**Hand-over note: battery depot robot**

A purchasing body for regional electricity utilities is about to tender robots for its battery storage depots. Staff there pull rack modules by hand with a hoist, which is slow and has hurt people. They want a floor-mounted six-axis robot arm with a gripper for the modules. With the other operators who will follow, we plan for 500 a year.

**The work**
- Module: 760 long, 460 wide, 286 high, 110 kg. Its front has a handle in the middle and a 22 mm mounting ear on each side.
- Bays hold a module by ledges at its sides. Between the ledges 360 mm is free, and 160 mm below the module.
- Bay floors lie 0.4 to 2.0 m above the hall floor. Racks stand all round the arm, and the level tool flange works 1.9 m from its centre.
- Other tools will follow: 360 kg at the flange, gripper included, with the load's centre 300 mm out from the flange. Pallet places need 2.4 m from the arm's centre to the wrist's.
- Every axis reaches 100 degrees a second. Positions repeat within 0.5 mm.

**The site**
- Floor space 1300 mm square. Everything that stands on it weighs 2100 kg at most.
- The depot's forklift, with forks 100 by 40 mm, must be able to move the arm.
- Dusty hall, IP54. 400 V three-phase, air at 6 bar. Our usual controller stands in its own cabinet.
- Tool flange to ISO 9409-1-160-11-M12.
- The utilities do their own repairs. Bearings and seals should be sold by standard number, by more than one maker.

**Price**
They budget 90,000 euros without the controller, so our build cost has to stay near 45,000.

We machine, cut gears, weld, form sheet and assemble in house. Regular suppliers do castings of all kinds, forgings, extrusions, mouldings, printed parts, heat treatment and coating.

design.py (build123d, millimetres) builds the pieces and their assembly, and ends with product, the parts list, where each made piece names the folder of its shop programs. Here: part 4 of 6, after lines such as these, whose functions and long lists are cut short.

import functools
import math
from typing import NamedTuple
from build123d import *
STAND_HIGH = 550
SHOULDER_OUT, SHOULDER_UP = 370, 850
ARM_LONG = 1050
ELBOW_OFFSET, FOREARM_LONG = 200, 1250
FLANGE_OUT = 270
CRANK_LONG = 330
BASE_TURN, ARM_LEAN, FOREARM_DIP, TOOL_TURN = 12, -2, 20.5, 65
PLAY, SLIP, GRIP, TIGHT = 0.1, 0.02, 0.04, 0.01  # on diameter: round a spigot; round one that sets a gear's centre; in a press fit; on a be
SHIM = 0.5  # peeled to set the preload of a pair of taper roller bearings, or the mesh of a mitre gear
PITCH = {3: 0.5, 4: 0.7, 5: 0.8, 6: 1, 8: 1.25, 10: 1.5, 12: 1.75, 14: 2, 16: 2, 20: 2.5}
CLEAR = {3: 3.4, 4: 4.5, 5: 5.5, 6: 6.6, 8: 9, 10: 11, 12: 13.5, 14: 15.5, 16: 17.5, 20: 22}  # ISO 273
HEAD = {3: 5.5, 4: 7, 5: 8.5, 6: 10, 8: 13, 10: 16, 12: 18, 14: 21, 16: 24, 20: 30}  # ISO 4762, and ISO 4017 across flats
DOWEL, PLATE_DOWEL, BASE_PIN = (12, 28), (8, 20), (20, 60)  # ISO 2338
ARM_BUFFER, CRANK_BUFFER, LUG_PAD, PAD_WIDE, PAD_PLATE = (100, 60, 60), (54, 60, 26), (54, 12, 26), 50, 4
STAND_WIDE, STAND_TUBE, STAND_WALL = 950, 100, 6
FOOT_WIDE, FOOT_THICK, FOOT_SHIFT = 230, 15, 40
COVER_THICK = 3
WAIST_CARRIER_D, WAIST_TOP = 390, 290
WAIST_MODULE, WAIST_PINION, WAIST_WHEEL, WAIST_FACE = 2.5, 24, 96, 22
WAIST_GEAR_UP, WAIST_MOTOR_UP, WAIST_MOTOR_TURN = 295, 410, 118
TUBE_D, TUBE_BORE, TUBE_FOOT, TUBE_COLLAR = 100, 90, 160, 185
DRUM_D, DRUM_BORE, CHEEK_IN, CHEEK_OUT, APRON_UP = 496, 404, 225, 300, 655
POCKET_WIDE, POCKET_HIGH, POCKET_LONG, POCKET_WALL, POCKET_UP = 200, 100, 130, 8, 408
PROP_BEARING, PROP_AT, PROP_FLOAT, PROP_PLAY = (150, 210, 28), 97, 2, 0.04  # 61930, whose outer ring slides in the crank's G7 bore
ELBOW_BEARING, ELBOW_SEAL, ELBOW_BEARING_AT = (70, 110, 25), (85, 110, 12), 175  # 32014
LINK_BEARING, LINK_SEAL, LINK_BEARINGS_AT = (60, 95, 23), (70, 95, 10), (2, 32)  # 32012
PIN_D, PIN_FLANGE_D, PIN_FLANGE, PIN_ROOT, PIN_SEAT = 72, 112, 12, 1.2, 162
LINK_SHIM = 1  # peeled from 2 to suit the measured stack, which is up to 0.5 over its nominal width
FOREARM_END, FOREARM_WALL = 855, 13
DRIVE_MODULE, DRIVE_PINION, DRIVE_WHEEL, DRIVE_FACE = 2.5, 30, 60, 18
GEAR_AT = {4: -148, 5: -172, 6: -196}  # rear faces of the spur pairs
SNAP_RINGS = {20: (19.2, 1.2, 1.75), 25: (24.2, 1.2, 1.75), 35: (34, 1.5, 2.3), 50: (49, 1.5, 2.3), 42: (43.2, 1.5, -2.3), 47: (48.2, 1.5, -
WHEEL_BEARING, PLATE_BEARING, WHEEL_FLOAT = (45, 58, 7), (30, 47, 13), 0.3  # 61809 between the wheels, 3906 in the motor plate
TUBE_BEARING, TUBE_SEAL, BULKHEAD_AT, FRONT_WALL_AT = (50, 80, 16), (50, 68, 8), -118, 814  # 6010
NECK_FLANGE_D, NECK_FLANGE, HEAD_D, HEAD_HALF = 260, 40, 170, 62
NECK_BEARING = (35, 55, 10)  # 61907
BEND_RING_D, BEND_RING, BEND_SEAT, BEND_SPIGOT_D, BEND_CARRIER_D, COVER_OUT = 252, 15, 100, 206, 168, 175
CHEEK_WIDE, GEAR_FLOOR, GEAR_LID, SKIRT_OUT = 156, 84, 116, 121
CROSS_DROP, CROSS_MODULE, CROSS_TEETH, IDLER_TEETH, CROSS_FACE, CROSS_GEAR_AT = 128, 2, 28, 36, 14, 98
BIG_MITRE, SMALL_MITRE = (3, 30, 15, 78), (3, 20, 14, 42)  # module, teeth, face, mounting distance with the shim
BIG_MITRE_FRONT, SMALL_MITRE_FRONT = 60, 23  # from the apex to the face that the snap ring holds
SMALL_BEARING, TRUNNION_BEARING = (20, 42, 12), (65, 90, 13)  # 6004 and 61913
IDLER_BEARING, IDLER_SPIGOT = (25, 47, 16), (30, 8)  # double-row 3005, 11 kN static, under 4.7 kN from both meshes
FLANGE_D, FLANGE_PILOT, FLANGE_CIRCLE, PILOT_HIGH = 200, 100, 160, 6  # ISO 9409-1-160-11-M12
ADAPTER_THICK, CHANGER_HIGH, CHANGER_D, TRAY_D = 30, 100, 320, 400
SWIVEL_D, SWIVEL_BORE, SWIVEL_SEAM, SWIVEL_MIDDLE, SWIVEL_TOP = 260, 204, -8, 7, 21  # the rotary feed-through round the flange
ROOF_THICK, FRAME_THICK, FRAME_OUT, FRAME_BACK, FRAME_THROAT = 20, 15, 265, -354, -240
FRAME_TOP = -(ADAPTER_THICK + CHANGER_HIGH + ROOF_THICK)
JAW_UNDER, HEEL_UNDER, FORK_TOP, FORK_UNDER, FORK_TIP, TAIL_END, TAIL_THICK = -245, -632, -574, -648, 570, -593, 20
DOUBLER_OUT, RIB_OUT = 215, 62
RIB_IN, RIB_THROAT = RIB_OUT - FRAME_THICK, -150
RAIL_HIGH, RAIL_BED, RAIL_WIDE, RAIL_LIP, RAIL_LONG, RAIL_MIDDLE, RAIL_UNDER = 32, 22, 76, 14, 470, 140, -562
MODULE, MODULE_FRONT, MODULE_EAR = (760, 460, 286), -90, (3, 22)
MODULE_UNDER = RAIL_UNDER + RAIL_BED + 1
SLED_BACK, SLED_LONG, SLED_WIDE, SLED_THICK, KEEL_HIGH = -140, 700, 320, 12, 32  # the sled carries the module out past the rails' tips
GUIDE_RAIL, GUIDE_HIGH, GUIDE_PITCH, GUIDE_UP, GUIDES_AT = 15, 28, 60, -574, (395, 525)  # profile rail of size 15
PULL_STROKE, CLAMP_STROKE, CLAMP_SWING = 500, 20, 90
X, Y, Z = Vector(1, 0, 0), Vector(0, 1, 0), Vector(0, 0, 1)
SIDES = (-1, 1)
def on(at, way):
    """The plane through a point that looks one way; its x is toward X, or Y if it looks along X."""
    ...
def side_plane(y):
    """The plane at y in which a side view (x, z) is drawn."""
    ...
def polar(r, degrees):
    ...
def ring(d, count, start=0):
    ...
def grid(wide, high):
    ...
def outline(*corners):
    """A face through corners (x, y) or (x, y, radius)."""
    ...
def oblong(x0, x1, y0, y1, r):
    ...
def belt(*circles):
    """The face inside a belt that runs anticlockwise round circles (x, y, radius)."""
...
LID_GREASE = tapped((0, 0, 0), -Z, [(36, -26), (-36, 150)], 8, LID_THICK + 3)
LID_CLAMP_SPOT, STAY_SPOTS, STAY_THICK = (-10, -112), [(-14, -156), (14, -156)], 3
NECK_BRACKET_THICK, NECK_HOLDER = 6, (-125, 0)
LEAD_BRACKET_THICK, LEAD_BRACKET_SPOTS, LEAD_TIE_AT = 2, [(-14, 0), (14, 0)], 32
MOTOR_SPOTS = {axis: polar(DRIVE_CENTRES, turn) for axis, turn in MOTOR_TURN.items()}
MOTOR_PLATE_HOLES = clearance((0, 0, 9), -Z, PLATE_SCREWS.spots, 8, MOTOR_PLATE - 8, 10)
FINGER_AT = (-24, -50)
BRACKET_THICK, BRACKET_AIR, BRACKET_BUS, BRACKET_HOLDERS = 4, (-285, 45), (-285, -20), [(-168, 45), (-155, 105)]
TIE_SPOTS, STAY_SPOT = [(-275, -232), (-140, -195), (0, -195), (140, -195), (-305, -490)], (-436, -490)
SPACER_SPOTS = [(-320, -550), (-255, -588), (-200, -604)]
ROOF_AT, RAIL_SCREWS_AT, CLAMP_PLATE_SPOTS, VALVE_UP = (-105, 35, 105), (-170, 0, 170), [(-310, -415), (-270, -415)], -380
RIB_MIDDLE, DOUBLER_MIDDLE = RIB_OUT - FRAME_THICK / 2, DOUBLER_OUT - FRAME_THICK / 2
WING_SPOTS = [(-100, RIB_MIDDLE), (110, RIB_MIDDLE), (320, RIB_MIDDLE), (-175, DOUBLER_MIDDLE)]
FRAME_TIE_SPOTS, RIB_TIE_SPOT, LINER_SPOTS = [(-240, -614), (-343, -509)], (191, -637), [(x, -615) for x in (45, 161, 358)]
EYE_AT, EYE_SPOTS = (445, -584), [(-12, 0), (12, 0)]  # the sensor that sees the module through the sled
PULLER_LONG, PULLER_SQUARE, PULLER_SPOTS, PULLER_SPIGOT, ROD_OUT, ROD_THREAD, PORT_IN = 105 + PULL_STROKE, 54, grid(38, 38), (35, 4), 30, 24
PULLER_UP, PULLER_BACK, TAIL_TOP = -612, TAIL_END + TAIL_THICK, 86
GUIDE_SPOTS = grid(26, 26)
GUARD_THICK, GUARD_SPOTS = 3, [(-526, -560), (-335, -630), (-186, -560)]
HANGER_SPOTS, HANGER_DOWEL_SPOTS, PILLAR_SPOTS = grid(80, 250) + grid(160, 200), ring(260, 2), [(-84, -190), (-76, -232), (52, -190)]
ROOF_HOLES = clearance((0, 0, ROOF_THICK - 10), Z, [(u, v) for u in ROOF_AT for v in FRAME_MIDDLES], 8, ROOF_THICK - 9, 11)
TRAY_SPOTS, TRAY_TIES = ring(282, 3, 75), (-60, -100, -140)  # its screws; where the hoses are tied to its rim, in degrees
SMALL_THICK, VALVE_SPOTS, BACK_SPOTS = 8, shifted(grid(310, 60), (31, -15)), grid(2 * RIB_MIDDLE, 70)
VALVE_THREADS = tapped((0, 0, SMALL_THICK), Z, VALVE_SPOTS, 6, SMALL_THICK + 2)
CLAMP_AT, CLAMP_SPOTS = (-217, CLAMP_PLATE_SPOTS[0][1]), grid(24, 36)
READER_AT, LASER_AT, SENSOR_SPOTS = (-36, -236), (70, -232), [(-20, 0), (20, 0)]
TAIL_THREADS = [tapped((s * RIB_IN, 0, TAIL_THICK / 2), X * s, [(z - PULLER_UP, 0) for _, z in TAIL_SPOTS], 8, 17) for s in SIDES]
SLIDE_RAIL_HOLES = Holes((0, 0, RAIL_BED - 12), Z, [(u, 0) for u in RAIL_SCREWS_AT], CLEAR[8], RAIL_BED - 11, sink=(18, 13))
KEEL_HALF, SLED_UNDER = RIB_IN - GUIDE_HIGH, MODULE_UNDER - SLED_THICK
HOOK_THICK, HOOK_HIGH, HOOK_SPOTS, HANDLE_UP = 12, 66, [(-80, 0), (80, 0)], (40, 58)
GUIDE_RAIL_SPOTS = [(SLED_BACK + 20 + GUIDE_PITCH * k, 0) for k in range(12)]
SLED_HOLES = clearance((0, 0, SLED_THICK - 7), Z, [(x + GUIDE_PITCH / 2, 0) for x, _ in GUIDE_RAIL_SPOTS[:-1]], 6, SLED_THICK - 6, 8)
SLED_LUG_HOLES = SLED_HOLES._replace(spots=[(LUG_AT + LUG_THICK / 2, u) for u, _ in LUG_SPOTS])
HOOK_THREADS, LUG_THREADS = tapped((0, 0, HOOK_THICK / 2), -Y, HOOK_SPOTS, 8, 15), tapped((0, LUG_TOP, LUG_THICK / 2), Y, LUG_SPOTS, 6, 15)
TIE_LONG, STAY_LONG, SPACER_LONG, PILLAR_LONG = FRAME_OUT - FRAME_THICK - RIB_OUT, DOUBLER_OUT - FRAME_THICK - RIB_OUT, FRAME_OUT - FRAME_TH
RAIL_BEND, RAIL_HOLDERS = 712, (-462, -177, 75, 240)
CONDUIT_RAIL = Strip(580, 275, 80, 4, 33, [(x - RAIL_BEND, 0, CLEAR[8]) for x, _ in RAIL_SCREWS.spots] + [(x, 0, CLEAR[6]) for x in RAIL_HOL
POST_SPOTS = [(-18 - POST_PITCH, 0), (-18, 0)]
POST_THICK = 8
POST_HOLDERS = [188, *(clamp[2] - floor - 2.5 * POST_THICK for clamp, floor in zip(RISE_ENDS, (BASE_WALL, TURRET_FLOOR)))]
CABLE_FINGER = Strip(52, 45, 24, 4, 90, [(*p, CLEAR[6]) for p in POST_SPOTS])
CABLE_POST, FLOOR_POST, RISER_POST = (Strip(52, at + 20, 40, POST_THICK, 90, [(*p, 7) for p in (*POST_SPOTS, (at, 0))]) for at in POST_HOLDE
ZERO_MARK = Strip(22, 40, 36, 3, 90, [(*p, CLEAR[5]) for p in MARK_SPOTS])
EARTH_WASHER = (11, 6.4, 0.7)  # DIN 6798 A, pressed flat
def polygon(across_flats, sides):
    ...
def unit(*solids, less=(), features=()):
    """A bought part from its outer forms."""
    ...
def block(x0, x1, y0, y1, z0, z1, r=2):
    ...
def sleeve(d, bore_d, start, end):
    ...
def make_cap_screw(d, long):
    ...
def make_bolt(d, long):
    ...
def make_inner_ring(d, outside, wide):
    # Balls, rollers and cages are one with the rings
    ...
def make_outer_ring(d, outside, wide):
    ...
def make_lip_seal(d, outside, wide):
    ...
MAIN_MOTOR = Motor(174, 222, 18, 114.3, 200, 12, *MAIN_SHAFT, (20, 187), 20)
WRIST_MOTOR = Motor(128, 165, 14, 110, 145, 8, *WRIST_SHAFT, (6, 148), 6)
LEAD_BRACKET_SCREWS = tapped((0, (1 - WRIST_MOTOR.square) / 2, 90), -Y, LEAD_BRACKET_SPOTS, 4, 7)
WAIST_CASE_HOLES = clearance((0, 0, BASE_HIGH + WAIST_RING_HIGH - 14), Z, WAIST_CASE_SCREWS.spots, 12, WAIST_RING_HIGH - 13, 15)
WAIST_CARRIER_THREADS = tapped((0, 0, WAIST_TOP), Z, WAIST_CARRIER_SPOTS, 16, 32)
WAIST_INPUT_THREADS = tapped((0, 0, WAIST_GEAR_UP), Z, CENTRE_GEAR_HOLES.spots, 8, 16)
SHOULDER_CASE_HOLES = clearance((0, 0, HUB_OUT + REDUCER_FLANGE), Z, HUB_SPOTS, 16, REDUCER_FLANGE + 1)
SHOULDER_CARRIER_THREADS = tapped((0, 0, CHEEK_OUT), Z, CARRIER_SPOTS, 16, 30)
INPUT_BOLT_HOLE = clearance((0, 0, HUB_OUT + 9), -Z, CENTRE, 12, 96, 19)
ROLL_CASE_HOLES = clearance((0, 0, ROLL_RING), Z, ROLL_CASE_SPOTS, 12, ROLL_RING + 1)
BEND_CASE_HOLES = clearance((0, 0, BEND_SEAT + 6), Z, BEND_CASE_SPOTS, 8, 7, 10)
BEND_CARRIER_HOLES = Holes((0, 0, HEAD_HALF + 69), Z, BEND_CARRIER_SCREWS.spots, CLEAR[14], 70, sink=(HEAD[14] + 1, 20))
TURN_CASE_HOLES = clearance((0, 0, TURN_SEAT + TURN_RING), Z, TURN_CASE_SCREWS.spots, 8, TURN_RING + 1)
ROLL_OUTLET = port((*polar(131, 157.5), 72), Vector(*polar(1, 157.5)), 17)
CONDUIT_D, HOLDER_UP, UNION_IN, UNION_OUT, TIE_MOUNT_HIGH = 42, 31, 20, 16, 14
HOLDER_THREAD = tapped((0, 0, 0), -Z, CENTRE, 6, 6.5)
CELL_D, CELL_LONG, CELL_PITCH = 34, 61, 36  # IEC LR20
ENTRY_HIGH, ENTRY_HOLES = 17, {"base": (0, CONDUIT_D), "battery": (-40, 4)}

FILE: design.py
def make_tube_guard():
    """A rounded lip for the mouth of the cable tube."""
    r = TUBE_BORE / 2
    return unit(spun((r, -10), (r, 0), (TUBE_D / 2 - 1, 0), (TUBE_D / 2 - 1, 6, 1), (r - 3, 6, 5), (r - 3, -10, 2)))


def make_bulkhead():
    """A through-wall union or M12 socket, threaded M16 x 1.5."""
    return unit(rod(16, -UNION_IN, UNION_OUT), prism(polygon(20, 6), Plane.XY, 5))


MANIFOLD_HOLES = clearance((0, 0, MANIFOLD_SIZE[2] - 6), Z, MANIFOLD_SPOTS, 6, MANIFOLD_SIZE[2], 7)

def make_air_manifold():
    long, wide, high = MANIFOLD_SIZE
    plugs = [on((long / 2, 0, z), X) for z in MANIFOLD_PORTS]
    return unit(block(-long / 2, long / 2, -wide / 2, wide / 2, 0, high), *(rod(22, 0, 3, plug.origin, X) for plug in plugs),
                less=[prism(polygon(8, 6), plug.offset(-3), 6) for plug in plugs], features=[MANIFOLD_HOLES])


def make_union_nut():
    return unit(prism(polygon(20, 6), Plane.XY, 5), less=[rod(16, 0, 5)])


def make_coder_board():
    w, h = BOARD_SIZE
    return plate(oblong(-w / 2, w / 2, -h / 2, h / 2, 2), BOARD_THICK, [(3.2, BOARD_SPOTS)])


CELL_LEAD = (-36, 42, 24)
CELL_BOX_HOLES = clearance((0, 0, 4), Z, CELL_BOX_SPOTS, 3, 5)


def make_cell_box():
    beds = [(CELL_PITCH * (k - 1.5), 0, 20) for k in range(4)]
    return unit(block(-80, 80, -49, 49, 0, 2, 8), block(-76, 76, -35, 35, 0, 24, 3), block(CELL_LEAD[0] - 6, CELL_LEAD[0] + 6, 33, 47, 0, CELL_LEAD[2]),
                less=[rod(CELL_D, -CELL_LONG / 2, CELL_LONG / 2, at, Y) for at in beds], features=[CELL_BOX_HOLES])


def make_cell_lid():
    return unit(block(-80, 80, -49, 49, 2, 4, 8), block(-78.5, 78.5, -37.5, 37.5, 2, 41, 5),
                less=[block(-76.2, 76.2, -35.2, 35.2, 0, 39, 3), block(CELL_LEAD[0] - 6.1, CELL_LEAD[0] + 6.1, 30, 47.1, 0, CELL_LEAD[2] + PLAY)], features=[CELL_BOX_HOLES])


def make_cell():
    return unit(rod(CELL_D, -CELL_LONG / 2, CELL_LONG / 2, way=Y))


# ================================================================ the gripper's bought units
CHANGER_HOLES = clearance((0, 0, -ADAPTER_THICK - 18), -Z, FLANGE_SPOTS, 12, 19, CHANGER_HIGH - 17)
CHANGER_THREADS = tapped((0, 0, -ADAPTER_THICK - CHANGER_HIGH), -Z, HANGER_SPOTS, 12, 24)
TRAY_THREADS = tapped((0, 0, -ADAPTER_THICK), Z, TRAY_SPOTS, 6, 12)
SWIVEL_THREAD = tapped((0, GEAR_LID + LID_THICK, SWIVEL_MIDDLE), Y, CENTRE, 6, 8)
SWIVEL_INLETS, SWIVEL_OUTLETS, SWIVEL_LUG = [(48, 152), (58, 134)], (-20, -5), 4  # air and bus: on the outer ring's block, and in degrees on the inner ring
CHANGER_FLAT, MODULE_OUT, SIGNAL_TURNS, LOCK_TURN = 150, 34, (165, 345), 225  # its six flats, and the modules on them
PULLER_THREADS = tapped((0, 0, 0), -Z, PULLER_SPOTS, 6, 17)
GUIDE_RAIL_HOLES = Holes((0, 0, GUIDE_RAIL - 5.3), Z, GUIDE_RAIL_SPOTS, CLEAR[4], GUIDE_RAIL, sink=(7.5, 6))
GUIDE_THREADS = tapped((0, 0, GUIDE_HIGH), Z, GUIDE_SPOTS, 4, 6)
SENSOR_THREADS = tapped((0, 0, 0), -Z, SENSOR_SPOTS, 6, 10)
VALVES_AT, VALVE_HIGH, VALVE_BASE, MANIFOLD_UNDER, NODE_TOP = [14 + 22 * k for k in range(8)], 40, 12, -54, 20
CLAMP_SQUARE, CLAMP_ENDS, CLAMP_PISTON = 52, (-20, 140), (85, 100)
CLAMP_AXIS = (0, 0, CLAMP_SQUARE / 2)
CLAMP_HOLES = clearance((0, 0, 42), Z, CLAMP_SPOTS, 6, 43, 11)
PULLER_PISTON = (42, 62)
SWITCH_D, SWITCH_LONG, SWITCH_SUNK = 6, 18, 2  # a magnetic switch in a barrel's slot
PRESSURE_PORT = tapped((-42, NODE_TOP, 46), Y, CENTRE, 5, 6)
INPUTS_AT = [(x, 26, 20) for x in VALVES_AT]


def make_swivel_rotor():
    """The feed-through's inner ring turns with the tool; air and bus leave by its collar."""
    under = TRAY_THICK - ADAPTER_THICK
    lugs = [prism(belt((x, y, 9), (0.85 * x, 0.85 * y, 12)), Plane.XY.offset(under), SWIVEL_LUG) for x, y in TRAY_SPOTS]
    return unit(sleeve(SWIVEL_D, SWIVEL_BORE, under, SWIVEL_SEAM), sleeve(SWIVEL_BORE + 16, SWIVEL_BORE, under, SWIVEL_TOP), *lugs,
                features=[clearance((0, 0, under + SWIVEL_LUG), Z, TRAY_SPOTS, 6, SWIVEL_LUG + 1)])


def make_swivel_stator():
    """The outer ring, with the seals, the brushes and their bearing, stands still with the wrist housing."""
    flat = SWIVEL_THREAD.at[1]
    return unit(sleeve(SWIVEL_D, SWIVEL_BORE + 16 + PLAY, SWIVEL_SEAM + 1, SWIVEL_TOP), block(40, 68, 108, 162, SWIVEL_SEAM + 8, SWIVEL_TOP, 4),
                less=[block(-40, 40, flat, flat + 20, SWIVEL_SEAM, SWIVEL_TOP, 1)], features=[SWIVEL_THREAD])


def make_tool_changer():
    """The robot's half and the tool's half, locked together."""
    top, under, r = -ADAPTER_THICK, -ADAPTER_THICK - CHANGER_HIGH, CHANGER_D / 2
    seam = (top + under) / 2
    halves = spun((0, under), (r, under, 3), (r, seam - 1, 3), (r - 16, seam - 1), (r - 16, seam + 1), (r, seam + 1, 3), (r, top, 3), (0, top))
    flats = {turn: on((*polar(CHANGER_FLAT, turn), seam), Vector(*polar(1, turn))) for turn in range(45, 360, 60)}
    spare = [Holes(flat.origin, flat.z_dir, grid(56, 50), 7, 6) for turn, flat in flats.items() if turn not in (*SIGNAL_TURNS, LOCK_TURN)]
    dowels = [reamed((0, 0, z), way, spots, DOWEL[0] + SLIP, DOWEL[1] / 2 + 1) for z, way, spots in ((top, Z, [DOWEL_SPOT]), (under, -Z, HANGER_DOWEL_SPOTS))]
    return unit(halves, rod(FLANGE_PILOT - 2 * SLIP, top, top + PILOT_HIGH), less=[prism(Face.make_rect(r, r), flat, 20) for flat in flats.values()],
                features=[CHANGER_HOLES, CHANGER_THREADS, TRAY_THREADS, *dowels, *spare])


def make_changer_module():
    """Air and signals cross the seam in two blocks, one on each half; z = 0 is the seam."""
    halves = [block(0, MODULE_OUT, -48, 48, *sorted((s, s * 44)), 4) for s in SIDES]
    return unit(*halves, block(0, MODULE_OUT - 4, -44, 44, -1, 1), features=[Holes((MODULE_OUT, 0, 0), X, grid(78, 66), 9, 4)])


def make_lock_valve():
    """Its body, its cap, and the elbow that feeds it."""
    return unit(block(0, MODULE_OUT, -28, 28, -46, 6), block(0, MODULE_OUT - 2, -26, 26, 6, 8), block(0, MODULE_OUT, -28, 28, 8, 24),
                Pos(20, 0, 24) * prism(polygon(17, 6), Plane.XY, 7), rod(13, 24, 46, (20, 0, 0)), rod(11, 0, 20, (0, 0, 39), X))


def make_valve_terminal():
    """The manifold, which bridges the screws under it, with the air ways below and eight sensor inputs above."""
    end = VALVES_AT[-1] + 11
    return unit(block(-134, 195, MANIFOLD_UNDER, 24, 0, 6), block(-112, end, MANIFOLD_UNDER, 24, 0, VALVE_BASE), block(3, end, MANIFOLD_UNDER, -32, 0, VALVE_HIGH + 4),
                block(3, end, 8, 20, 0, 27), *(rod(8, -8, 0, at, Y) for at in INPUTS_AT), less=[rod(16, 0, 9, (*at, 0)) for at in BACK_SPOTS],
                features=[clearance((0, 0, 6), Z, VALVE_SPOTS, 6, 7)])


def make_bus_node():
    """The node and, beside it, the taller output module."""
    return unit(block(-110, -24, -50, NODE_TOP, VALVE_BASE, 62, 3), block(-23, 2, -52, 32, VALVE_BASE, 56, 3), block(-26, -20, -46, 16, VALVE_BASE, 52),
                features=[PRESSURE_PORT, Holes((-66, -12, 62), Z, grid(12, 12), 3, 1)])


def make_valve():
    return unit(block(-9, 9, -32, 8, VALVE_BASE, VALVE_HIGH), block(-5, 5, -12, 6, VALVE_HIGH, VALVE_HIGH + 3, 1))


def make_valve_plug():
    return unit(block(-6, 6, 8, 26, 28, VALVE_HIGH + 2), rod(7, 26, 32, (0, 0, 35), Y))


def make_valve_silencer():
    return unit(prism(polygon(13, 6), Plane.XY, 4), spun((0, 0), (5.5, 0), (5.5, 12, 3), (0, 12)))


THROTTLE_LONG = 56


def make_flow_control():
    return unit(rod(8, -8, 0), rod(12, 0, THROTTLE_LONG), block(-9, 9, -8, 8, 12, 44, 3), rod(10, 0, 18, (0, 0, 28), X), rod(6, 0, 26, (0, 0, 28), X), less=[rod(4, -8, THROTTLE_LONG)])


def make_pressure_switch():
    return unit(rod(5, -5, 0), prism(polygon(16, 6), Plane.XY, 8), rod(16, 0, 36))


def make_cylinder_switch():
    """It lies along x under the barrel's face, and its own screw clamps it in the slot."""
    half = SWITCH_LONG / 2
    return unit(rod(SWITCH_D, -half, half, (0, 0, -SWITCH_SUNK), X), block(-half, half, -2, 2, -SWITCH_SUNK, 4, 0.5), less=[rod(2, 3, 4, (half - 3, 0, 0))])


def make_module_sensor():
    return unit(block(-21, 21, -9, 9, 0, 12), less=[rod(8, 8, 9, (0, 0, 6), Y)], features=[clearance((0, 0, 12), Z, EYE_SPOTS, 4, 13)])


def switch_slots(seats):
    return [seat * rod(SWITCH_D, -PULLER_LONG, PULLER_LONG, (0, 0, -SWITCH_SUNK), X) for seat in seats]


# over the piston at each end of its stroke
PULLER_SWITCHES = [Plane((-PULLER_SQUARE / 2, 12, sum(PULLER_PISTON) / 2 + stroke), Z, -X).location for stroke in (0, PULL_STROKE)]
CLAMP_SWITCHES = [Pos(sum(CLAMP_PISTON) / 2 + stroke, 6 * s, CLAMP_SQUARE) for s, stroke in zip(SIDES, (0, CLAMP_STROKE))]


def make_puller_barrel():
    h, (spigot_d, spigot) = PULLER_SQUARE / 2, PULLER_SPIGOT
    return unit(block(-h, h, -h, h, 0, PULLER_LONG, 6), rod(spigot_d, -spigot, PULLER_LONG + 20),
                less=[rod(40, PULLER_PISTON[0], PULLER_PISTON[1] + PULL_STROKE), rod(16.1, 50, PULLER_LONG + 20), *switch_slots(PULLER_SWITCHES[:1])], features=[PULLER_THREADS])


def make_puller_rod():
    return unit(rod(39.9, *PULLER_PISTON), rod(16, 50, PULLER_LONG + ROD_OUT), rod(12, PULLER_LONG, PULLER_LONG + ROD_OUT + ROD_THREAD))


def make_rod_nut():
    return unit(prism(polygon(HEAD[12], 6), Plane.XY, 6), less=[rod(12, 0, 6)])


def guide_section(play=0):
    """The rail's waisted section."""
    half, top = GUIDE_RAIL / 2 + play, GUIDE_RAIL + play
    side = [(half, 0), (half, 5), (half - 2, 7), (half - 2, 9), (half, 11), (half, top)]
    return outline(*side, *((-u, v) for u, v in side[::-1]))


def make_guide_rail():
    return unit(prism(guide_section(), Plane.YZ.offset(SLED_BACK), SLED_LONG), features=[GUIDE_RAIL_HOLES])


def make_guide_block():
    return unit(block(-30.7, 30.7, -17, 17, 4.3, GUIDE_HIGH), less=[prism(guide_section(PLAY / 2), Plane.YZ.offset(-31), 62)], features=[GUIDE_THREADS])


def make_clamp_barrel():
    h, (back, front) = CLAMP_SQUARE / 2, CLAMP_PISTON
    return unit(block(*CLAMP_ENDS, -h, h, 0, CLAMP_SQUARE, 3),
                less=[rod(40, back - 5, front + CLAMP_STROKE, CLAMP_AXIS, X), rod(16.1, front, CLAMP_ENDS[1], CLAMP_AXIS, X), *switch_slots(CLAMP_SWITCHES)], features=[CLAMP_HOLES])


def make_clamp_arm():
    """Piston, rod and arm. Its pad pulls the module's ear back, and so the module against the hook, with 5 of stroke to spare."""
    ear = (MODULE_FRONT + MODULE_EAR[0] - CLAMP_AT[0], 0, (MODULE[1] + MODULE_EAR[1]) / 2 - FRAME_OUT - SMALL_THICK)
    arm = CLAMP_ENDS[1] + 6
    return unit(rod(39.9, *CLAMP_PISTON, CLAMP_AXIS, X), rod(16, CLAMP_PISTON[0], arm, CLAMP_AXIS, X), rod(12, arm, arm + 30, CLAMP_AXIS, X),
                prism(belt((0, CLAMP_AXIS[2], 16), (0, ear[2], 8)), Plane.YZ.offset(arm), 16), prism(polygon(HEAD[12], 6), on((arm + 16, *CLAMP_AXIS[1:]), X), 10),
                rod(12, 0, arm - ear[0], ear, X))


READER_LAMPS, READER_SOCKET = [(-30, v, z) for v, z in shifted(grid(32, 36), (0, 34))], (66, 31, 17)
LASER_UP, LASER_SOCKET = (76, 138), (44, 20, 120)


def make_code_reader():
    """A camera that looks toward -x through the middle of four lamps."""
    body = [prism(oblong(-half, half, 34 - high, 34 + high, 9), Plane.YZ.offset(x), long) for x, long, half, high in ((-32, 16, 32, 34), (-16, 2, 30, 32), (-14, 44, 32, 34))]
    return unit(*body, less=[*(rod(20, 0, 3, at, -X) for at in READER_LAMPS), rod(14, 28, 33, (0, 0, 34), -X)], features=[SENSOR_THREADS])


def make_reader_lamp():
    return unit(spun((0, 0), (9, 0), (9, 3, 2), (0, 3)))


def make_reader_back():
    return unit(block(30, 62, -24, 14, 10, 58, 4), block(42, 58, 0, 37, 10, 24), rod(9, -10, 0, READER_SOCKET, X))


def make_laser_mount():
    """A dovetail slide with two clamp screws, and on it a swivel whose screw sets the beam."""
    dovetail = outline((-22, 0), (22, 0), (22, 14), (12, 14), (16, 24), (-16, 24), (-12, 14), (-22, 14))
    swivel = (52, 0, 46)
    return unit(prism(dovetail, Plane.YZ.offset(-40), 80), block(-30, 34, -22, 22, 24, 40), block(-8, 34, -14, 14, 40, 58), rod(52, -8, 8, swivel, Y), rod(16, -20, 14, swivel, Y),
                block(36, 68, -12, 12, 64, LASER_UP[0]), *(rod(11, 22, 29, (x, 0, 32), -Y) for x in (-16, 14)), rod(6, 0, 40, (70, 0, 0)), rod(13, -4, 6, (70, 0, 0)),
                less=[rod(7, 16, 21, swivel, -Y)], features=[SENSOR_THREADS])


def make_laser_sensor():
    return unit(prism(oblong(34, 74, *LASER_UP, 5), side_plane(14), 28), rod(9, -8, 0, LASER_SOCKET, Y))


def make_laser_window():
    return unit(prism(oblong(-13, 13, LASER_UP[0] + 4, LASER_UP[1] - 4, 3), Plane.YZ.offset(31), 3), less=[rod(d, 30, 32, (0, 0, z), X) for d, z in ((8, 92), (16, 118))])


def make_battery_module():
    """A rack module. On its front are its mounting ears, a handle, a terminal block and the panel's screws."""
    (long, wide, high), (ear_thick, ear) = MODULE, MODULE_EAR
    heads = [rod(12, -1, 3, (0, y, z), -X) for y, z in shifted(grid(356, 236), (0, 156))]
    return unit(block(0, long, -wide / 2, wide / 2, 0, high), block(0, ear_thick, -wide / 2 - ear, wide / 2 + ear, 16, high, 1), block(-HOOK_THICK - 11, 5, -36, 36, *HANDLE_UP, 6),
                block(-10, 2, -170, -110, 100, 135), *heads, less=[block(-HOOK_THICK - 1, 0, -16, 16, 30, 70, 0.4)])


def make_module_terminal():
    """The module's green signal terminal, with eight wire entries."""
    return unit(block(-16, 0, -178, -108, 170, 204), features=[Holes((-16, -143, 182), -X, [(7.5 * (k - 3.5), 0) for k in range(8)], 4.5, 6)])


# ================================================================ where the links stand
def facing(way, at=(0, 0, 0), turn=0):
    return on(at, way).location * Rot(0, 0, turn)


def up(z):
    return Pos(0, 0, z)


FLIP = Rot(180, 0, 0)
STAND = Rot(0, 0, BASE_TURN)
BASE = STAND * up(STAND_HIGH)
TURRET = up(STAND_HIGH)
SHOULDER = TURRET * Pos(SHOULDER_OUT, 0, SHOULDER_UP)
ARM = SHOULDER * Rot(0, ARM_LEAN, 0)
CRANK = SHOULDER * Rot(0, FOREARM_DIP, 0)
LINK = CRANK * Pos(-CRANK_LONG, 0, 0) * Rot(0, ARM_LEAN - FOREARM_DIP, 0)
FORE = ARM * up(ARM_LONG) * Rot(0, FOREARM_DIP - ARM_LEAN, 0)
WRIST = FORE * Pos(FOREARM_LONG, 0, ELBOW_OFFSET)
HAND = WRIST * Rot(0, -FOREARM_DIP, 0)
TOOL = HAND * up(-FLANGE_OUT) * Rot(0, 0, TOOL_TURN)

QUARTERS = [STAND * Rot(0, 0, 90 * k) for k in range(4)]
LEG_AT = (STAND_WIDE - STAND_TUBE) / 2
FEET = [q * Pos(LEG_AT + FOOT_SHIFT, LEG_AT + FOOT_SHIFT, 0) for q in QUARTERS]
PANEL = BASE * facing(-X, PANEL_SCREWS.at, 180)
BOARD = PANEL * Pos(*BOARD_AT, COVER_THICK - STANDOFF[1]) * Rot(0, 180, 0)
COVERS = [BASE * facing(screws.way, screws.at) for screws in SIDE_COVER_SCREWS]
CELL_BOX = COVERS[0] * up(COVER_THICK - STANDOFF[1]) * FLIP
DRUMS = [SHOULDER * facing(-Y), SHOULDER * facing(Y, turn=180)]
HUBS = [ARM * facing(-Y), CRANK * facing(Y)]
DISCS = [drum * up(CHEEK_OUT) for drum in DRUMS]
EARS = [ARM * up(ARM_LONG) * facing(Y * s) for s in SIDES]
PINS = [link * facing(Y, (-CRANK_LONG, 0, 0)) for link in (CRANK, FORE)]
PADS = {size: [link * Plane(seat.at, Y, seat.way).location for seat in seats] for size, link, seats in (
    (ARM_BUFFER, TURRET, HORN_SCREWS), (LUG_PAD, TURRET, LUG_SCREWS), (CRANK_BUFFER, CRANK, DOG_SCREWS))}
WAIST_DRIVE = TURRET * Pos(*WAIST_MOTOR_AT[:2]) * Rot(0, 0, WAIST_MOTOR_TURN + (180 + WAIST_WHEEL * WAIST_MOTOR_TURN) / WAIST_PINION)
MAIN_MOTORS = [TURRET * Pos(WAIST_MOTOR_AT) * Rot(0, 0, -90), *(disc * up(DISC_MOTOR_SEAT) for disc in DISCS)]
MAIN_ROTORS = [WAIST_DRIVE * up(WAIST_MOTOR_UP), *MAIN_MOTORS[1:]]
BORE = FORE * facing(X, (0, 0, ELBOW_OFFSET))
SHAFT_TURN = 180 / SMALL_MITRE[1] - FOREARM_DIP
SHAFT = BORE * Rot(0, 0, SHAFT_TURN)
PINION_PLACES = {axis: BORE * Pos(*MOTOR_SPOTS[axis]) * Rot(0, 0, turn + 180 + (180 - DRIVE_WHEEL * SHAFT_TURN) / DRIVE_PINION) for axis, turn in MOTOR_TURN.items()}
WRIST_MOTORS = [BORE * Pos(*MOTOR_SPOTS[axis], MOTOR_FACE) * Rot(0, 0, turn) * FLIP for axis, turn in ((4, -45), (5, 45), (6, 45))]
WRIST_ROTORS = [place * up(MOTOR_FACE) * FLIP for place in PINION_PLACES.values()]
ROLL = BORE * up(FOREARM_END)
BEND_INPUT = WRIST * facing(-Y, turn=180 / BIG_MITRE[1] + SHAFT_TURN)
WRIST_COVER = HAND * facing(-Y) * up(BEND_SEAT + BEND_RING)
CROSSES = [HAND * facing(Y, (0, 0, z)) for z in (0, -CROSS_DROP)]
IDLER = HAND * facing(Y, (0, 0, -CROSS_DROP / 2))
LID = HAND * side_plane(GEAR_LID + LID_THICK).location
TURN_INPUT = HAND * facing(-Z, turn=180 / SMALL_MITRE[1])
RAIL = FORE * Pos(RAIL_BEND, 0, RAIL_UP)
BRACKET = FORE * side_plane(BRACKET_SCREWS.at[1]).location
POSTS = [link * screws.places()[0] * Rot(0, 0, turn) * Pos(-POST_SPOTS[k][0], 0, 0)
         for link, screws, turn, k in ((TURRET, TURRET_POST_SCREWS, -90, 0), (BASE, FLOOR_POST_SCREWS, 180, 1), (TURRET, RISER_POST_SCREWS, 0, 1))]
CABLE_CLAMPS = [post * CABLE_POST.leg_place * Pos(at, 0, 0) * FLIP * Rot(0, 0, turn) for post, at, turn in zip(POSTS, POST_HOLDERS, (-90, 0, 0))]
MARK = TURRET * MARK_PLACE
ENTRY = BASE * facing(-X, ENTRY_SCREWS.at)
MANIFOLD = BASE * Pos(*MANIFOLD_AT)
NECK_BRACKET = WRIST * facing(Y, (0, NECK_BRACKET_SCREWS.at[1], 0))
HOLDERS = [*(BRACKET * Pos(*at, BRACKET_THICK) * Rot(0, 0, turn) for at, turn in zip(BRACKET_HOLDERS, (80, 70))),
           *(RAIL * (CONDUIT_RAIL.leg_place if x > 0 else Location()) * Pos(x, 0, CONDUIT_RAIL.thick) * Rot(0, 0, turn) for x, turn in zip(RAIL_HOLDERS, (0, 0, -12, 34))),
           NECK_BRACKET * Pos(*NECK_HOLDER, NECK_BRACKET_THICK)]
HOSE_CLAMP = LID * Pos(*LID_CLAMP_SPOT) * FLIP
SWIVEL = HAND * up(-FLANGE_OUT)
LEAD_BRACKETS = [motor * facing(-Y, LEAD_BRACKET_SCREWS.at) for motor in WRIST_MOTORS]
TIE_MOUNTS = [TURRET * facing(h.way, h.at, -45 * s) for s, h in zip(SIDES, CHEEK_TIE_SCREWS)]
TIE_MOUNTS += [TOOL * side_plane(-y).location * Pos(*at) * Rot(0, 0, turn) for y, at, turn in zip((RIB_OUT, FRAME_OUT, FRAME_OUT), (RIB_TIE_SPOT, *FRAME_TIE_SPOTS), (180, 180, 90))]
FINGER = BORE * Pos(*FINGER_AT, MOTOR_FACE) * Rot(0, 0, -90) * FLIP * Pos(-POST_SPOTS[0][0], 0, 0)
MODULES = {turn: TOOL * Rot(0, 0, turn) * Pos(CHANGER_FLAT, 0, -ADAPTER_THICK - CHANGER_HIGH / 2) for turn in (*SIGNAL_TURNS, LOCK_TURN)}
ROOF = TOOL * up(FRAME_TOP)
VALVES = TOOL * facing(-X, (FRAME_BACK, 0, VALVE_UP), 180)
TERMINAL = VALVES * up(SMALL_THICK)
BATTERY = TOOL * Pos(MODULE_FRONT, 0, MODULE_UNDER)
TAIL = TOOL * facing(X, (TAIL_END, 0, PULLER_UP))
PULLER = TAIL * up(TAIL_THICK)
ROD_LUG = PULLER * up(PULLER_LONG + ROD_OUT)
SLED = TOOL * up(SLED_UNDER)
HOOK = TOOL * facing(X, (MODULE_FRONT - HOOK_THICK, 0, MODULE_UNDER))
GUIDE_RAILS = [TOOL * facing(Y * s, (0, s * KEEL_HALF, GUIDE_UP)) for s in SIDES]
GUIDE_BLOCKS = [rail * Pos(x, 0, 0) for rail in GUIDE_RAILS for x in GUIDES_AT]
CLAMPS = [TOOL * facing(Y * s, (CLAMP_AT[0], s * (FRAME_OUT + SMALL_THICK), CLAMP_AT[1])) for s in SIDES]
WINGS = [TOOL * up(RAIL_UNDER) * FLIP, TOOL * up(FORK_TOP)]
SLIDE_RAILS = [TOOL * Pos(RAIL_MIDDLE, s * DOUBLER_MIDDLE, RAIL_UNDER) * Rot(0, 0, 180 * (s < 0)) for s in SIDES]
SHELF = ROOF * up(ROOF_THICK + PILLAR_LONG)
SENSORS = [SHELF * Pos(*at, SMALL_THICK) for at in (READER_AT, LASER_AT)]
SWITCHES = [*(PULLER * seat for seat in PULLER_SWITCHES), *(clamp * seat for clamp in CLAMPS for seat in CLAMP_SWITCHES)]
EYE = TOOL * side_plane(-RIB_OUT).location * Pos(*EYE_AT)


def upright(out, thick):
    """Where a pair of the gripper's plates stands, by their outer faces."""
    return [TOOL * side_plane(v).location for v in (thick - out, out)]


def at_holes(places, holes, lift=0):
    places, holes = places if isinstance(places, list) else [places], holes if isinstance(holes, list) else [holes]
    return [place * spot for place in places for pattern in holes for spot in pattern.places(lift)]


def at_spots(places, spots, z, turn=Location()):
    return [place * Pos(u, v, z) * turn for place in (places if isinstance(places, list) else [places]) for u, v in spots]


EARTHS = [*at_holes(BASE, [BOX_EARTHS, PLATE_EARTH]), BASE * Pos(*STAND_EARTH), *at_holes(ARM, ARM_EARTH)]
# Thread, length and places. Screws in tapped holes go in with thread locker; those of the reducers are class 12.9.
SCREWS = {
    "Waist case screw": (12, 65, at_holes(BASE, WAIST_CASE_HOLES)),
    "Centre gear screw": (8, 25, at_holes(TURRET, CENTRE_GEAR_HOLES)),
    "Turret screw": (16, 80, at_holes(TURRET, WAIST_CARRIER_SCREWS)),
    "Main motor screw": (12, 35, at_spots(MAIN_MOTORS, ring(MAIN_MOTOR.circle, 4, 45), MAIN_MOTOR.flange)),
    "Waist pinion bolt": (12, 50, at_holes(WAIST_DRIVE, WAIST_BOLT_HOLE)),
    "Input bolt": (12, 120, at_holes(DRUMS, INPUT_BOLT_HOLE)),
    "Pinion bolt": (8, 30, at_spots(list(PINION_PLACES.values()), CENTRE, PINION_BOLT_SEAT)),
    "Pocket screw": (16, 30, at_holes(TURRET, POCKET_SCREWS, POCKET_WALL)),
    "Buffer screw": (6, 14, at_holes(TURRET, HORN_SCREWS + LUG_SCREWS, PAD_PLATE) + at_holes(CRANK, DOG_SCREWS, PAD_PLATE)),
    "Mark screw": (5, 12, at_holes(TURRET, MARK_SCREWS, ZERO_MARK.thick)),
    "Hub screw": (16, 80, at_holes(HUBS, SHOULDER_CASE_HOLES)),
    "Disc screw": (16, 45, at_holes(DISCS, DISC_RIM_HOLES)),
    "Carrier screw": (16, 55, at_holes(DISCS, DISC_CARRIER_HOLES)),
    "Elbow cap screw": (8, 20, at_holes(ARM, CAP_SCREWS, 4)),
    "Pin screw": (8, 25, at_holes([CRANK, FORE], PIN_SCREWS, PIN_FLANGE)),
    "End plate screw": (8, 20, at_holes(PINS, END_SCREWS, 7 + LINK_SHIM)),
    "Eye cap screw": (6, 12, at_holes(LINK, EYE_CAP_SCREWS, COVER_THICK)),
    "Motor plate screw": (8, 25, at_holes(BORE * up(MOTOR_FACE), MOTOR_PLATE_HOLES)),
    "Wrist motor screw": (8, 25, at_spots(WRIST_MOTORS, ring(WRIST_MOTOR.circle, 4, 45), WRIST_MOTOR.flange)),
    "Roll case screw": (12, 45, at_holes(ROLL, ROLL_CASE_HOLES)),
    "Neck screw": (10, 45, at_holes(WRIST, NECK_HOLES)),
    "Bend carrier screw": (14, 90, at_holes(WRIST * facing(-Y), BEND_CARRIER_HOLES)),
    "Bend case screw": (8, 20, at_holes(HAND * facing(-Y), BEND_CASE_HOLES)),
    "Cover screw": (8, 50, at_holes(WRIST_COVER, COVER_HOLES)),
    "Trunnion screw": (5, 14, at_holes(HAND, TRUNNION_SCREWS, TRUNNION_FLANGE)),
    "Idler screw": (5, 14, at_holes(HAND, IDLER_SCREWS, TRUNNION_FLANGE)),
    "Lid screw": (6, 18, at_holes(HAND, LID_SCREWS, LID_THICK)),
    "Turn case screw": (8, 45, at_holes(HAND * facing(-Z), TURN_CASE_HOLES)),
    "Panel screw": (6, 12, at_holes(BASE, PANEL_SCREWS, COVER_THICK)),
    "Side cover screw": (8, 14, at_holes(BASE, SIDE_COVER_SCREWS, COVER_THICK)),
    "Socket screw": (4, 14, at_spots(PANEL, SOCKET_SCREW_SPOTS, COVER_THICK + 4)),
    "Earth screw": (6, 16, at_spots(PANEL, [EARTH_AT], -EARTH_WASHER[2], FLIP)),
    "Bond screw": (6, 10, at_spots(EARTHS, CENTRE, EARTH_WASHER[2])),
    "Manifold screw": (6, 70, at_holes(MANIFOLD, MANIFOLD_HOLES)),
    "Board screw": (3, 10, at_spots(BOARD, BOARD_SPOTS, BOARD_THICK)),
    "Cell box screw": (3, 10, at_holes(CELL_BOX, CELL_BOX_HOLES)),
    "Entry screw": (5, 25, at_holes(BASE, ENTRY_SCREWS, ENTRY_HIGH)),

    "Post screw": (6, 16, at_spots(POSTS, POST_SPOTS, POST_THICK)),
    "Cable clamp screw": (6, 14, at_holes(CABLE_CLAMPS, HOLDER_THREAD, POST_THICK)),
    "Finger screw": (6, 12, at_spots(FINGER, POST_SPOTS, CABLE_FINGER.thick)),
    "Tie mount screw": (6, 10, at_spots(TIE_MOUNTS, CENTRE, 3)),
    "Bridge screw": (6, 12, at_holes(ARM, ARM_BRIDGE_SCREWS, COVER_THICK)),
    "Bracket screw": (8, 16, at_holes(FORE, BRACKET_SCREWS, BRACKET_THICK)),
    "Rail screw": (8, 16, at_holes(FORE, RAIL_SCREWS, CONDUIT_RAIL.thick)),
    "Holder screw": (6, 10, [place * up(-t) * FLIP for place, t in zip(HOLDERS, [BRACKET_THICK] * 2 + [CONDUIT_RAIL.thick] * 4)]),
    "Neck holder screw": (6, 12, at_holes(HOLDERS[-1], HOLDER_THREAD, NECK_BRACKET_THICK)),
    "Neck bracket screw": (8, 16, at_holes(WRIST, NECK_BRACKET_SCREWS, NECK_BRACKET_THICK)),
    "Hose clamp screw": (6, 10, [HOSE_CLAMP * up(3)]),
    "Swivel stay screw": (6, 10, at_spots(LID, STAY_SPOTS, -STAY_THICK, FLIP) + at_holes(SWIVEL, SWIVEL_THREAD, STAY_THICK)),
    "Lead bracket screw": (4, 8, at_holes(WRIST_MOTORS, LEAD_BRACKET_SCREWS, LEAD_BRACKET_THICK)),
    "Guard screw": (4, 14, [TOOL * facing(-Y * s, (u, s * (RIB_IN - GUARD_THICK), z)) for s in SIDES for u, z in GUARD_SPOTS]),
    "Tray screw": (6, 16, at_holes(TOOL, TRAY_THREADS, TRAY_THICK + SWIVEL_LUG)),
    "Changer screw": (12, 65, at_holes(TOOL, CHANGER_HOLES)),
    "Hanger screw": (12, 40, at_holes(TOOL, CHANGER_THREADS, ROOF_THICK)),
    "Roof screw": (8, 25, at_holes(ROOF, ROOF_HOLES)),
    "Slide rail screw": (8, 25, at_holes(SLIDE_RAILS, SLIDE_RAIL_HOLES, 1.6)),
    "Wing screw": (8, 25, at_spots(TOOL, [(u, s * v) for s in SIDES for u, v in WING_SPOTS], RAIL_UNDER)),
    "Back screw": (8, 20, at_spots(VALVES, BACK_SPOTS, SMALL_THICK)),
    "Tail screw": (8, 30, at_holes(TAIL, TAIL_THREADS, FRAME_THICK)),
    "Valve screw": (6, 14, at_holes(VALVES, VALVE_THREADS, 6)),
    "Puller screw": (6, 35, at_holes(PULLER, PULLER_THREADS, TAIL_THICK)),
    "Sled screw": (6, 20, at_holes(SLED, SLED_HOLES)),
    "Lug screw": (6, 50, at_holes(SLED, SLED_LUG_HOLES)),
    "Hook screw": (8, 25, at_holes(HOOK, HOOK_THREADS, SLED_THICK)),
    "Guide rail screw": (4, 20, at_holes(GUIDE_RAILS, GUIDE_RAIL_HOLES)),
    "Guide block screw": (4, 20, at_holes(GUIDE_BLOCKS, GUIDE_THREADS, FRAME_THICK)),
    "Clamp plate screw": (10, 20, at_spots(CLAMPS, [(u - CLAMP_AT[0], 0) for u, _ in CLAMP_PLATE_SPOTS], 0)),
    "Clamp screw": (6, 50, at_holes(CLAMPS, CLAMP_HOLES)),
    "Pillar screw": (8, 30, at_spots(ROOF, PILLAR_SPOTS, 0, FLIP)),
    "Shelf screw": (8, 20, at_spots(SHELF, PILLAR_SPOTS, SMALL_THICK)),
    "Sensor screw": (6, 16, at_holes(SENSORS, SENSOR_THREADS, SMALL_THICK)),
    "Module sensor screw": (4, 20, at_spots(EYE, EYE_SPOTS, 12)),
}
BOLTS = {
    "Base bolt": (20, 65, at_holes(BASE, BASE_BOLTS, 3)),
    "Frame bolt": (12, 35, [TOOL * facing(Y * s, (u, s * FRAME_OUT, z)) for s in SIDES for u, z in TIE_SPOTS]),
    "Rib bolt": (12, 35, [TOOL * facing(-Y * s, (u, s * (RIB_OUT - FRAME_THICK), z)) for s in SIDES for u, z in TIE_SPOTS]),
    "Stay bolt": (12, 35, [TOOL * facing(Y * s * way, (STAY_SPOT[0], s * y, STAY_SPOT[1])) for s in SIDES for way, y in zip(SIDES, (RIB_IN, DOUBLER_OUT))]),
    "Spacer bolt": (12, 65, [TOOL * facing(Y * s, (u, s * FRAME_OUT, z)) for s in SIDES for u, z in SPACER_SPOTS]),
    "Liner bolt": (8, 30, [TOOL * facing(Y * s, (u, s * RIB_OUT, z)) for s in SIDES for u, z in LINER_SPOTS]),
}
# what it is sold as, its sizes and places
BEARINGS = {
    "Prop": ("sealed ball bearing 61930", PROP_BEARING, [ARM * facing(Y) * up(PROP_AT)]),
    "Elbow": ("taper roller bearing 32014", ELBOW_BEARING, [ear * up(ELBOW_BEARING_AT) for ear in EARS]),
    "Link": ("taper roller bearing 32012", LINK_BEARING, [pin * up(z) for pin in PINS for z in LINK_BEARINGS_AT]),
    "Bulkhead": ("ball bearing 6010", TUBE_BEARING, [BORE * up(BULKHEAD_AT)]),
    "Wheel": ("sealed ball bearing 61809", WHEEL_BEARING, [BORE * up(GEAR_AT[axis]) for axis in (4, 5)]),
    "Plate": ("double-row angular contact bearing 3906", PLATE_BEARING, [BORE * up(PLATE_BEARING_AT)]),
    "Neck": ("sealed ball bearing 61907", NECK_BEARING, [BORE * up(FOREARM_LONG + x) for x in NECK_BEARINGS_AT]),
    "Trunnion": ("sealed ball bearing 61913", TRUNNION_BEARING, [CROSSES[0] * up(HEAD_HALF - TRUNNION_BEARING[2])]),
    "Small": ("BEARING 6004", SMALL_BEARING, [*(cross * up(z) for cross in CROSSES for z in TRUNNION_BEARINGS_AT), BORE * up(MITRE_BEARING_AT)]),
    "Idler": ("double-row angular contact bearing 3005", IDLER_BEARING, [IDLER * up(IDLER_BEARING_AT)]),
}
SEALS = {
    "Waist seal": (WAIST_SEAL, [TURRET * up(WAIST_SEAL_UP) * FLIP]),
    "Elbow seal": (ELBOW_SEAL, [ear * up(ELBOW_BEARING_AT - 14) for ear in EARS]),
    "Link seal": (LINK_SEAL, [pin * up(EYE_FAR) * FLIP for pin in PINS]),
    "Bulkhead seal": (TUBE_SEAL, [BORE * up(BULKHEAD_AT + 26) * FLIP, BORE * up(FRONT_WALL_AT - TUBE_SEAL[2])]),
}
BIG_MITRES = [SHAFT * up(FOREARM_LONG) * FLIP, BEND_INPUT]
SMALL_MITRES = [BIG_MITRES[0], *CROSSES, TURN_INPUT * up(CROSS_DROP)]
BIG_SHIMS = [BORE * up(FOREARM_LONG + NECK_BACK - SHIM), *(place * up(BIG_MITRE[3] - SHIM) for place in BIG_MITRES)]
SMALL_SHIMS = [*(place * up(SMALL_MITRE[3] - SHIM) for place in SMALL_MITRES), *(cross * up(CROSS_GEAR_END) for cross in CROSSES)]
BEND_RINGS = [*(SHAFT * up(z) for z in BEND_SPINDLE.rings_at), BEND_INPUT * up(BIG_MITRE_FRONT) * FLIP]
TURN_RINGS = [*(SHAFT * up(z) for z in TURN_SHAFT.rings_at + TURN_SPINDLE.rings_at), *(cross * up(z) for cross in CROSSES for z in CROSS_SHAFT.rings_at), SMALL_MITRES[3] * up(SMALL_MITRE_FRONT) * FLIP]
ROOF_PINS, BEND_PINS = at_spots(ROOF, HANGER_DOWEL_SPOTS, ROOF_THICK), at_holes(WRIST, BEND_DOWEL_HOLES)
DOWELS = [ROOF_PINS[0], BEND_PINS[0]]
DIAMOND_PINS = [TURRET * Pos(*WAIST_DOWEL_SPOT[0], WAIST_TOP) * Rot(0, 0, WAIST_DOWEL_TURN), ROOF_PINS[1], BEND_PINS[1] * Rot(0, 0, 90),
                *at_spots([TOOL, TOOL * up(-ADAPTER_THICK) * Rot(180, 0, 0)], [DOWEL_SPOT], 0)]
GREASE_PLUGS = [*at_holes(TURRET, WAIST_GREASE), *at_holes(DISCS, DISC_GREASE), *at_holes(FORE, CASE_GREASE), *at_holes(HAND, WRIST_GREASE), *at_holes(WRIST_COVER, COVER_PLUG),
                *at_holes(LID, LID_GREASE)]
PORT_PLUGS = [plug for place, ports in ((ARM, [HUB_PORTS[0], *EAR_PORTS]), (CRANK, HUB_PORTS[1:]), (LINK, LINK_PORTS), (FORE, [ROLL_INLET]), (ROLL, [ROLL_OUTLET]),
                                        (WRIST, HEAD_PORTS), (WRIST_COVER, [[COVER_OUTLET]])) for plug in at_holes(place, [thread for thread, *_ in ports], -1)]

PLACES = {}


def copies(name, piece, *places):
    """The piece at each of its places, which are kept for the order of assembly."""
    PLACES[name] = places
    return [place * piece for place in places]


def screws(name):
    d, long, places = {**SCREWS, **BOLTS}[name]
    return copies(name, (make_bolt if name in BOLTS else make_cap_screw)(d, long), *places)


def inner_rings(name):
    return copies(f"{name} inner ring", make_inner_ring(*BEARINGS[name][1]), *BEARINGS[name][2])


def outer_rings(name):
    return copies(f"{name} outer ring", make_outer_ring(*BEARINGS[name][1]), *BEARINGS[name][2])


def seals(name):
    return copies(name, make_lip_seal(*SEALS[name][0]), *SEALS[name][1])


# ================================================================ what each piece is
YELLOW, GREY, PALE, BLACK, BRIGHT = "#f2cf0c paint", "#4d545e paint", "#c6cddb paint", "#141414 paint", "aluminium"
IRON, STEEL, ALLOY, SHEET, LIGHT = "ductile iron", "mild steel S235", "alloy steel 42CrMo4", "steel DC01", "aluminium 6061-T6"


def made(material, finish, *names):
    return {name: {"folder": name.lower().replace(" ", "_"), "material": material, "finish": finish} for name in names}


def threads(*patterns):
    return [{"male": False, "d": h.d, "pitch": PITCH[h.d], "from": tuple(p.position), "to": tuple((p * up(-h.deep)).position)} for h in patterns for p in h.places()]


def bought(what, finish, grams, *patterns, material="steel", **more):
    return {"bought": what, "finish": finish, "material": material, "grams": grams, **({"threads": threads(*patterns)} if patterns else {}), **more}


def stud(d, long):
    return {"male": True, "d": d, "pitch": PITCH[d], "from": [0, 0, 0], "to": [0, 0, -long]}


def fine_thread(male, long, d=16, pitch=1.5, start=0):
    return {"male": male, "d": d, "pitch": pitch, "from": [0, 0, start], "to": [0, 0, start + long]}


def motor_pieces(size, motor, what, kilograms, *frame_threads):
    parts = (("motor", BLACK, *frame_threads), ("stator", "copper"), ("brake", "steel"), ("coder", "#d01428 plastic"), ("rotor", "steel", motor.centre_thread))
    return {f"{size} {part}": bought(what, finish, 1000 * kg, *holes) for (part, finish, *holes), kg in zip(parts, kilograms)}


def ring_grams(d, outside, wide):
    return round(math.pi / 4 * (outside**2 - d**2) * wide * 0.0028)


def snap_ring_grams(d):
    groove_d, thick, wide = SNAP_RINGS[d]
    return round(math.pi * (groove_d + wide) * abs(wide) * thick * 0.0075, 1)


WAIST_REDUCER, SHOULDER_REDUCER = "hollow cycloidal reducer 41:1, 3900 Nm", "cycloidal reducer 229:1, 8000 Nm"
ROLL_REDUCER, BEND_REDUCER, TURN_REDUCER = "hollow cycloidal reducer 81:1, 2400 Nm", "cycloidal reducer 81:1, 2400 Nm", "cycloidal reducer 57:1, 1300 Nm"
PULLER_CYLINDER, SWING_CLAMP = "pneumatic cylinder ISO 15552 40 x 500, cushioned, with end lock", "pneumatic swing clamp cylinder 40 x 25 with pilot check valve"
LINEAR_GUIDE = "linear guide HGH15, rail 700 with two blocks"
TOOL_CHANGER, VALVE_TERMINAL = "robot tool changer 500 kg with air and signal modules", "valve terminal 24 V 12 W, 8 valves, 8 sensor inputs, with bus node"
FEED_THROUGH = "rotary feed-through for a robot flange, bore 204, with one air passage and an 8-way slip ring"
CODE_READER, LASER_SENSOR, RACK_MODULE = "code reader 24 V 5 W", "laser distance sensor 24 V 2 W on its mount", "battery rack module"
PIECES = {
    **made(STEEL, PALE, "Foot", "Leg", "Brace", "Beam", "Corner plate", "Left corner plate"),
    **made(IRON, GREY, "Base"),
    **made(IRON, YELLOW, "Turret", "Shoulder disc", "Lower arm", "Crank", "Rear link", "Forearm", "Wrist base", "Wrist housing"),
    **made("aluminium A356", YELLOW, "Wrist cover"),
    **made(LIGHT, YELLOW, "Motor plate", "Gear lid"),
    **made(SHEET, GREY, "Connector panel", "Battery cover", "Side cover", "Zero mark"),
    **made(SHEET, BLACK, "Eye cap", "Hose tray", "Swivel stay"),
    **made(STEEL, YELLOW, "Elbow bracket", "Neck bracket"),
    **made(SHEET, YELLOW, "Lead bracket"),
    **made(STEEL, BLACK, "Fork pocket"),
    **made(STEEL, "zinc steel", "Conduit rail", "Cable post", "Floor post", "Riser post", "Cable finger", "Cable bridge", "Hook", "Rod lug"),
    **made("steel C45", "blackened steel", "Elbow cap", "Elbow spacer", "End plate", "Cable tube", "Trunnion"),
    **made(ALLOY, "steel", "Elbow shaft", "Link pin", "Idler pin", "Roll shaft", "Bend shaft", "Bend spindle", "Turn shaft", "Turn spindle", "Cross shaft"),
    **made("acetal (POM)", "white plastic", "Steady bush"),
    **made(ALLOY, "steel", "Centre gear", "Waist pinion", "Roll pinion", "Bend pinion", "Turn pinion", "Roll wheel", "Bend wheel", "Turn wheel", "Cross gear", "Idler gear"),
    **made(LIGHT, "black anodised aluminium", "Tool adapter"),
    **made(LIGHT, BRIGHT, "Roof plate", "Side frame", "Doubler", "Rib", "Tine liner", "Tie bar", "Stay bar", "Frame spacer", "Wing", "Sled", "Keel",
           "Valve plate", "Tail plate", "Tail guard", "Clamp plate", "Pillar", "Sensor shelf"),
    **made("HDPE", "#35b97c plastic", "Slide rail"),
    **made("FR4", "green", "Coder board"),
    **motor_pieces("Main", MAIN_MOTOR, "AC servo motor 400 V 5.5 kW, 40 Nm at stall, 115 Nm peak, 4000 rpm top speed, with 90 V brake and absolute coder", (7, 11, 3, 0.6, 7.4)),
    **motor_pieces("Wrist", WRIST_MOTOR, "AC servo motor 400 V 2.7 kW, 18 Nm at stall, 46 Nm peak, 3500 rpm top speed, with 90 V brake and absolute coder", (4, 3, 1.6, 0.4, 3),
                   LEAD_BRACKET_SCREWS),
    "Waist case": bought(WAIST_REDUCER, BLACK, 45000),
    "Waist carrier": bought(WAIST_REDUCER, "blackened steel", 95000, WAIST_CARRIER_THREADS),
    "Waist input": bought(WAIST_REDUCER, "steel", 9000, WAIST_INPUT_THREADS),
    "Shoulder case": bought(SHOULDER_REDUCER, BLACK, 32000),
    "Shoulder carrier": bought(SHOULDER_REDUCER, "steel", 70000, SHOULDER_CARRIER_THREADS),
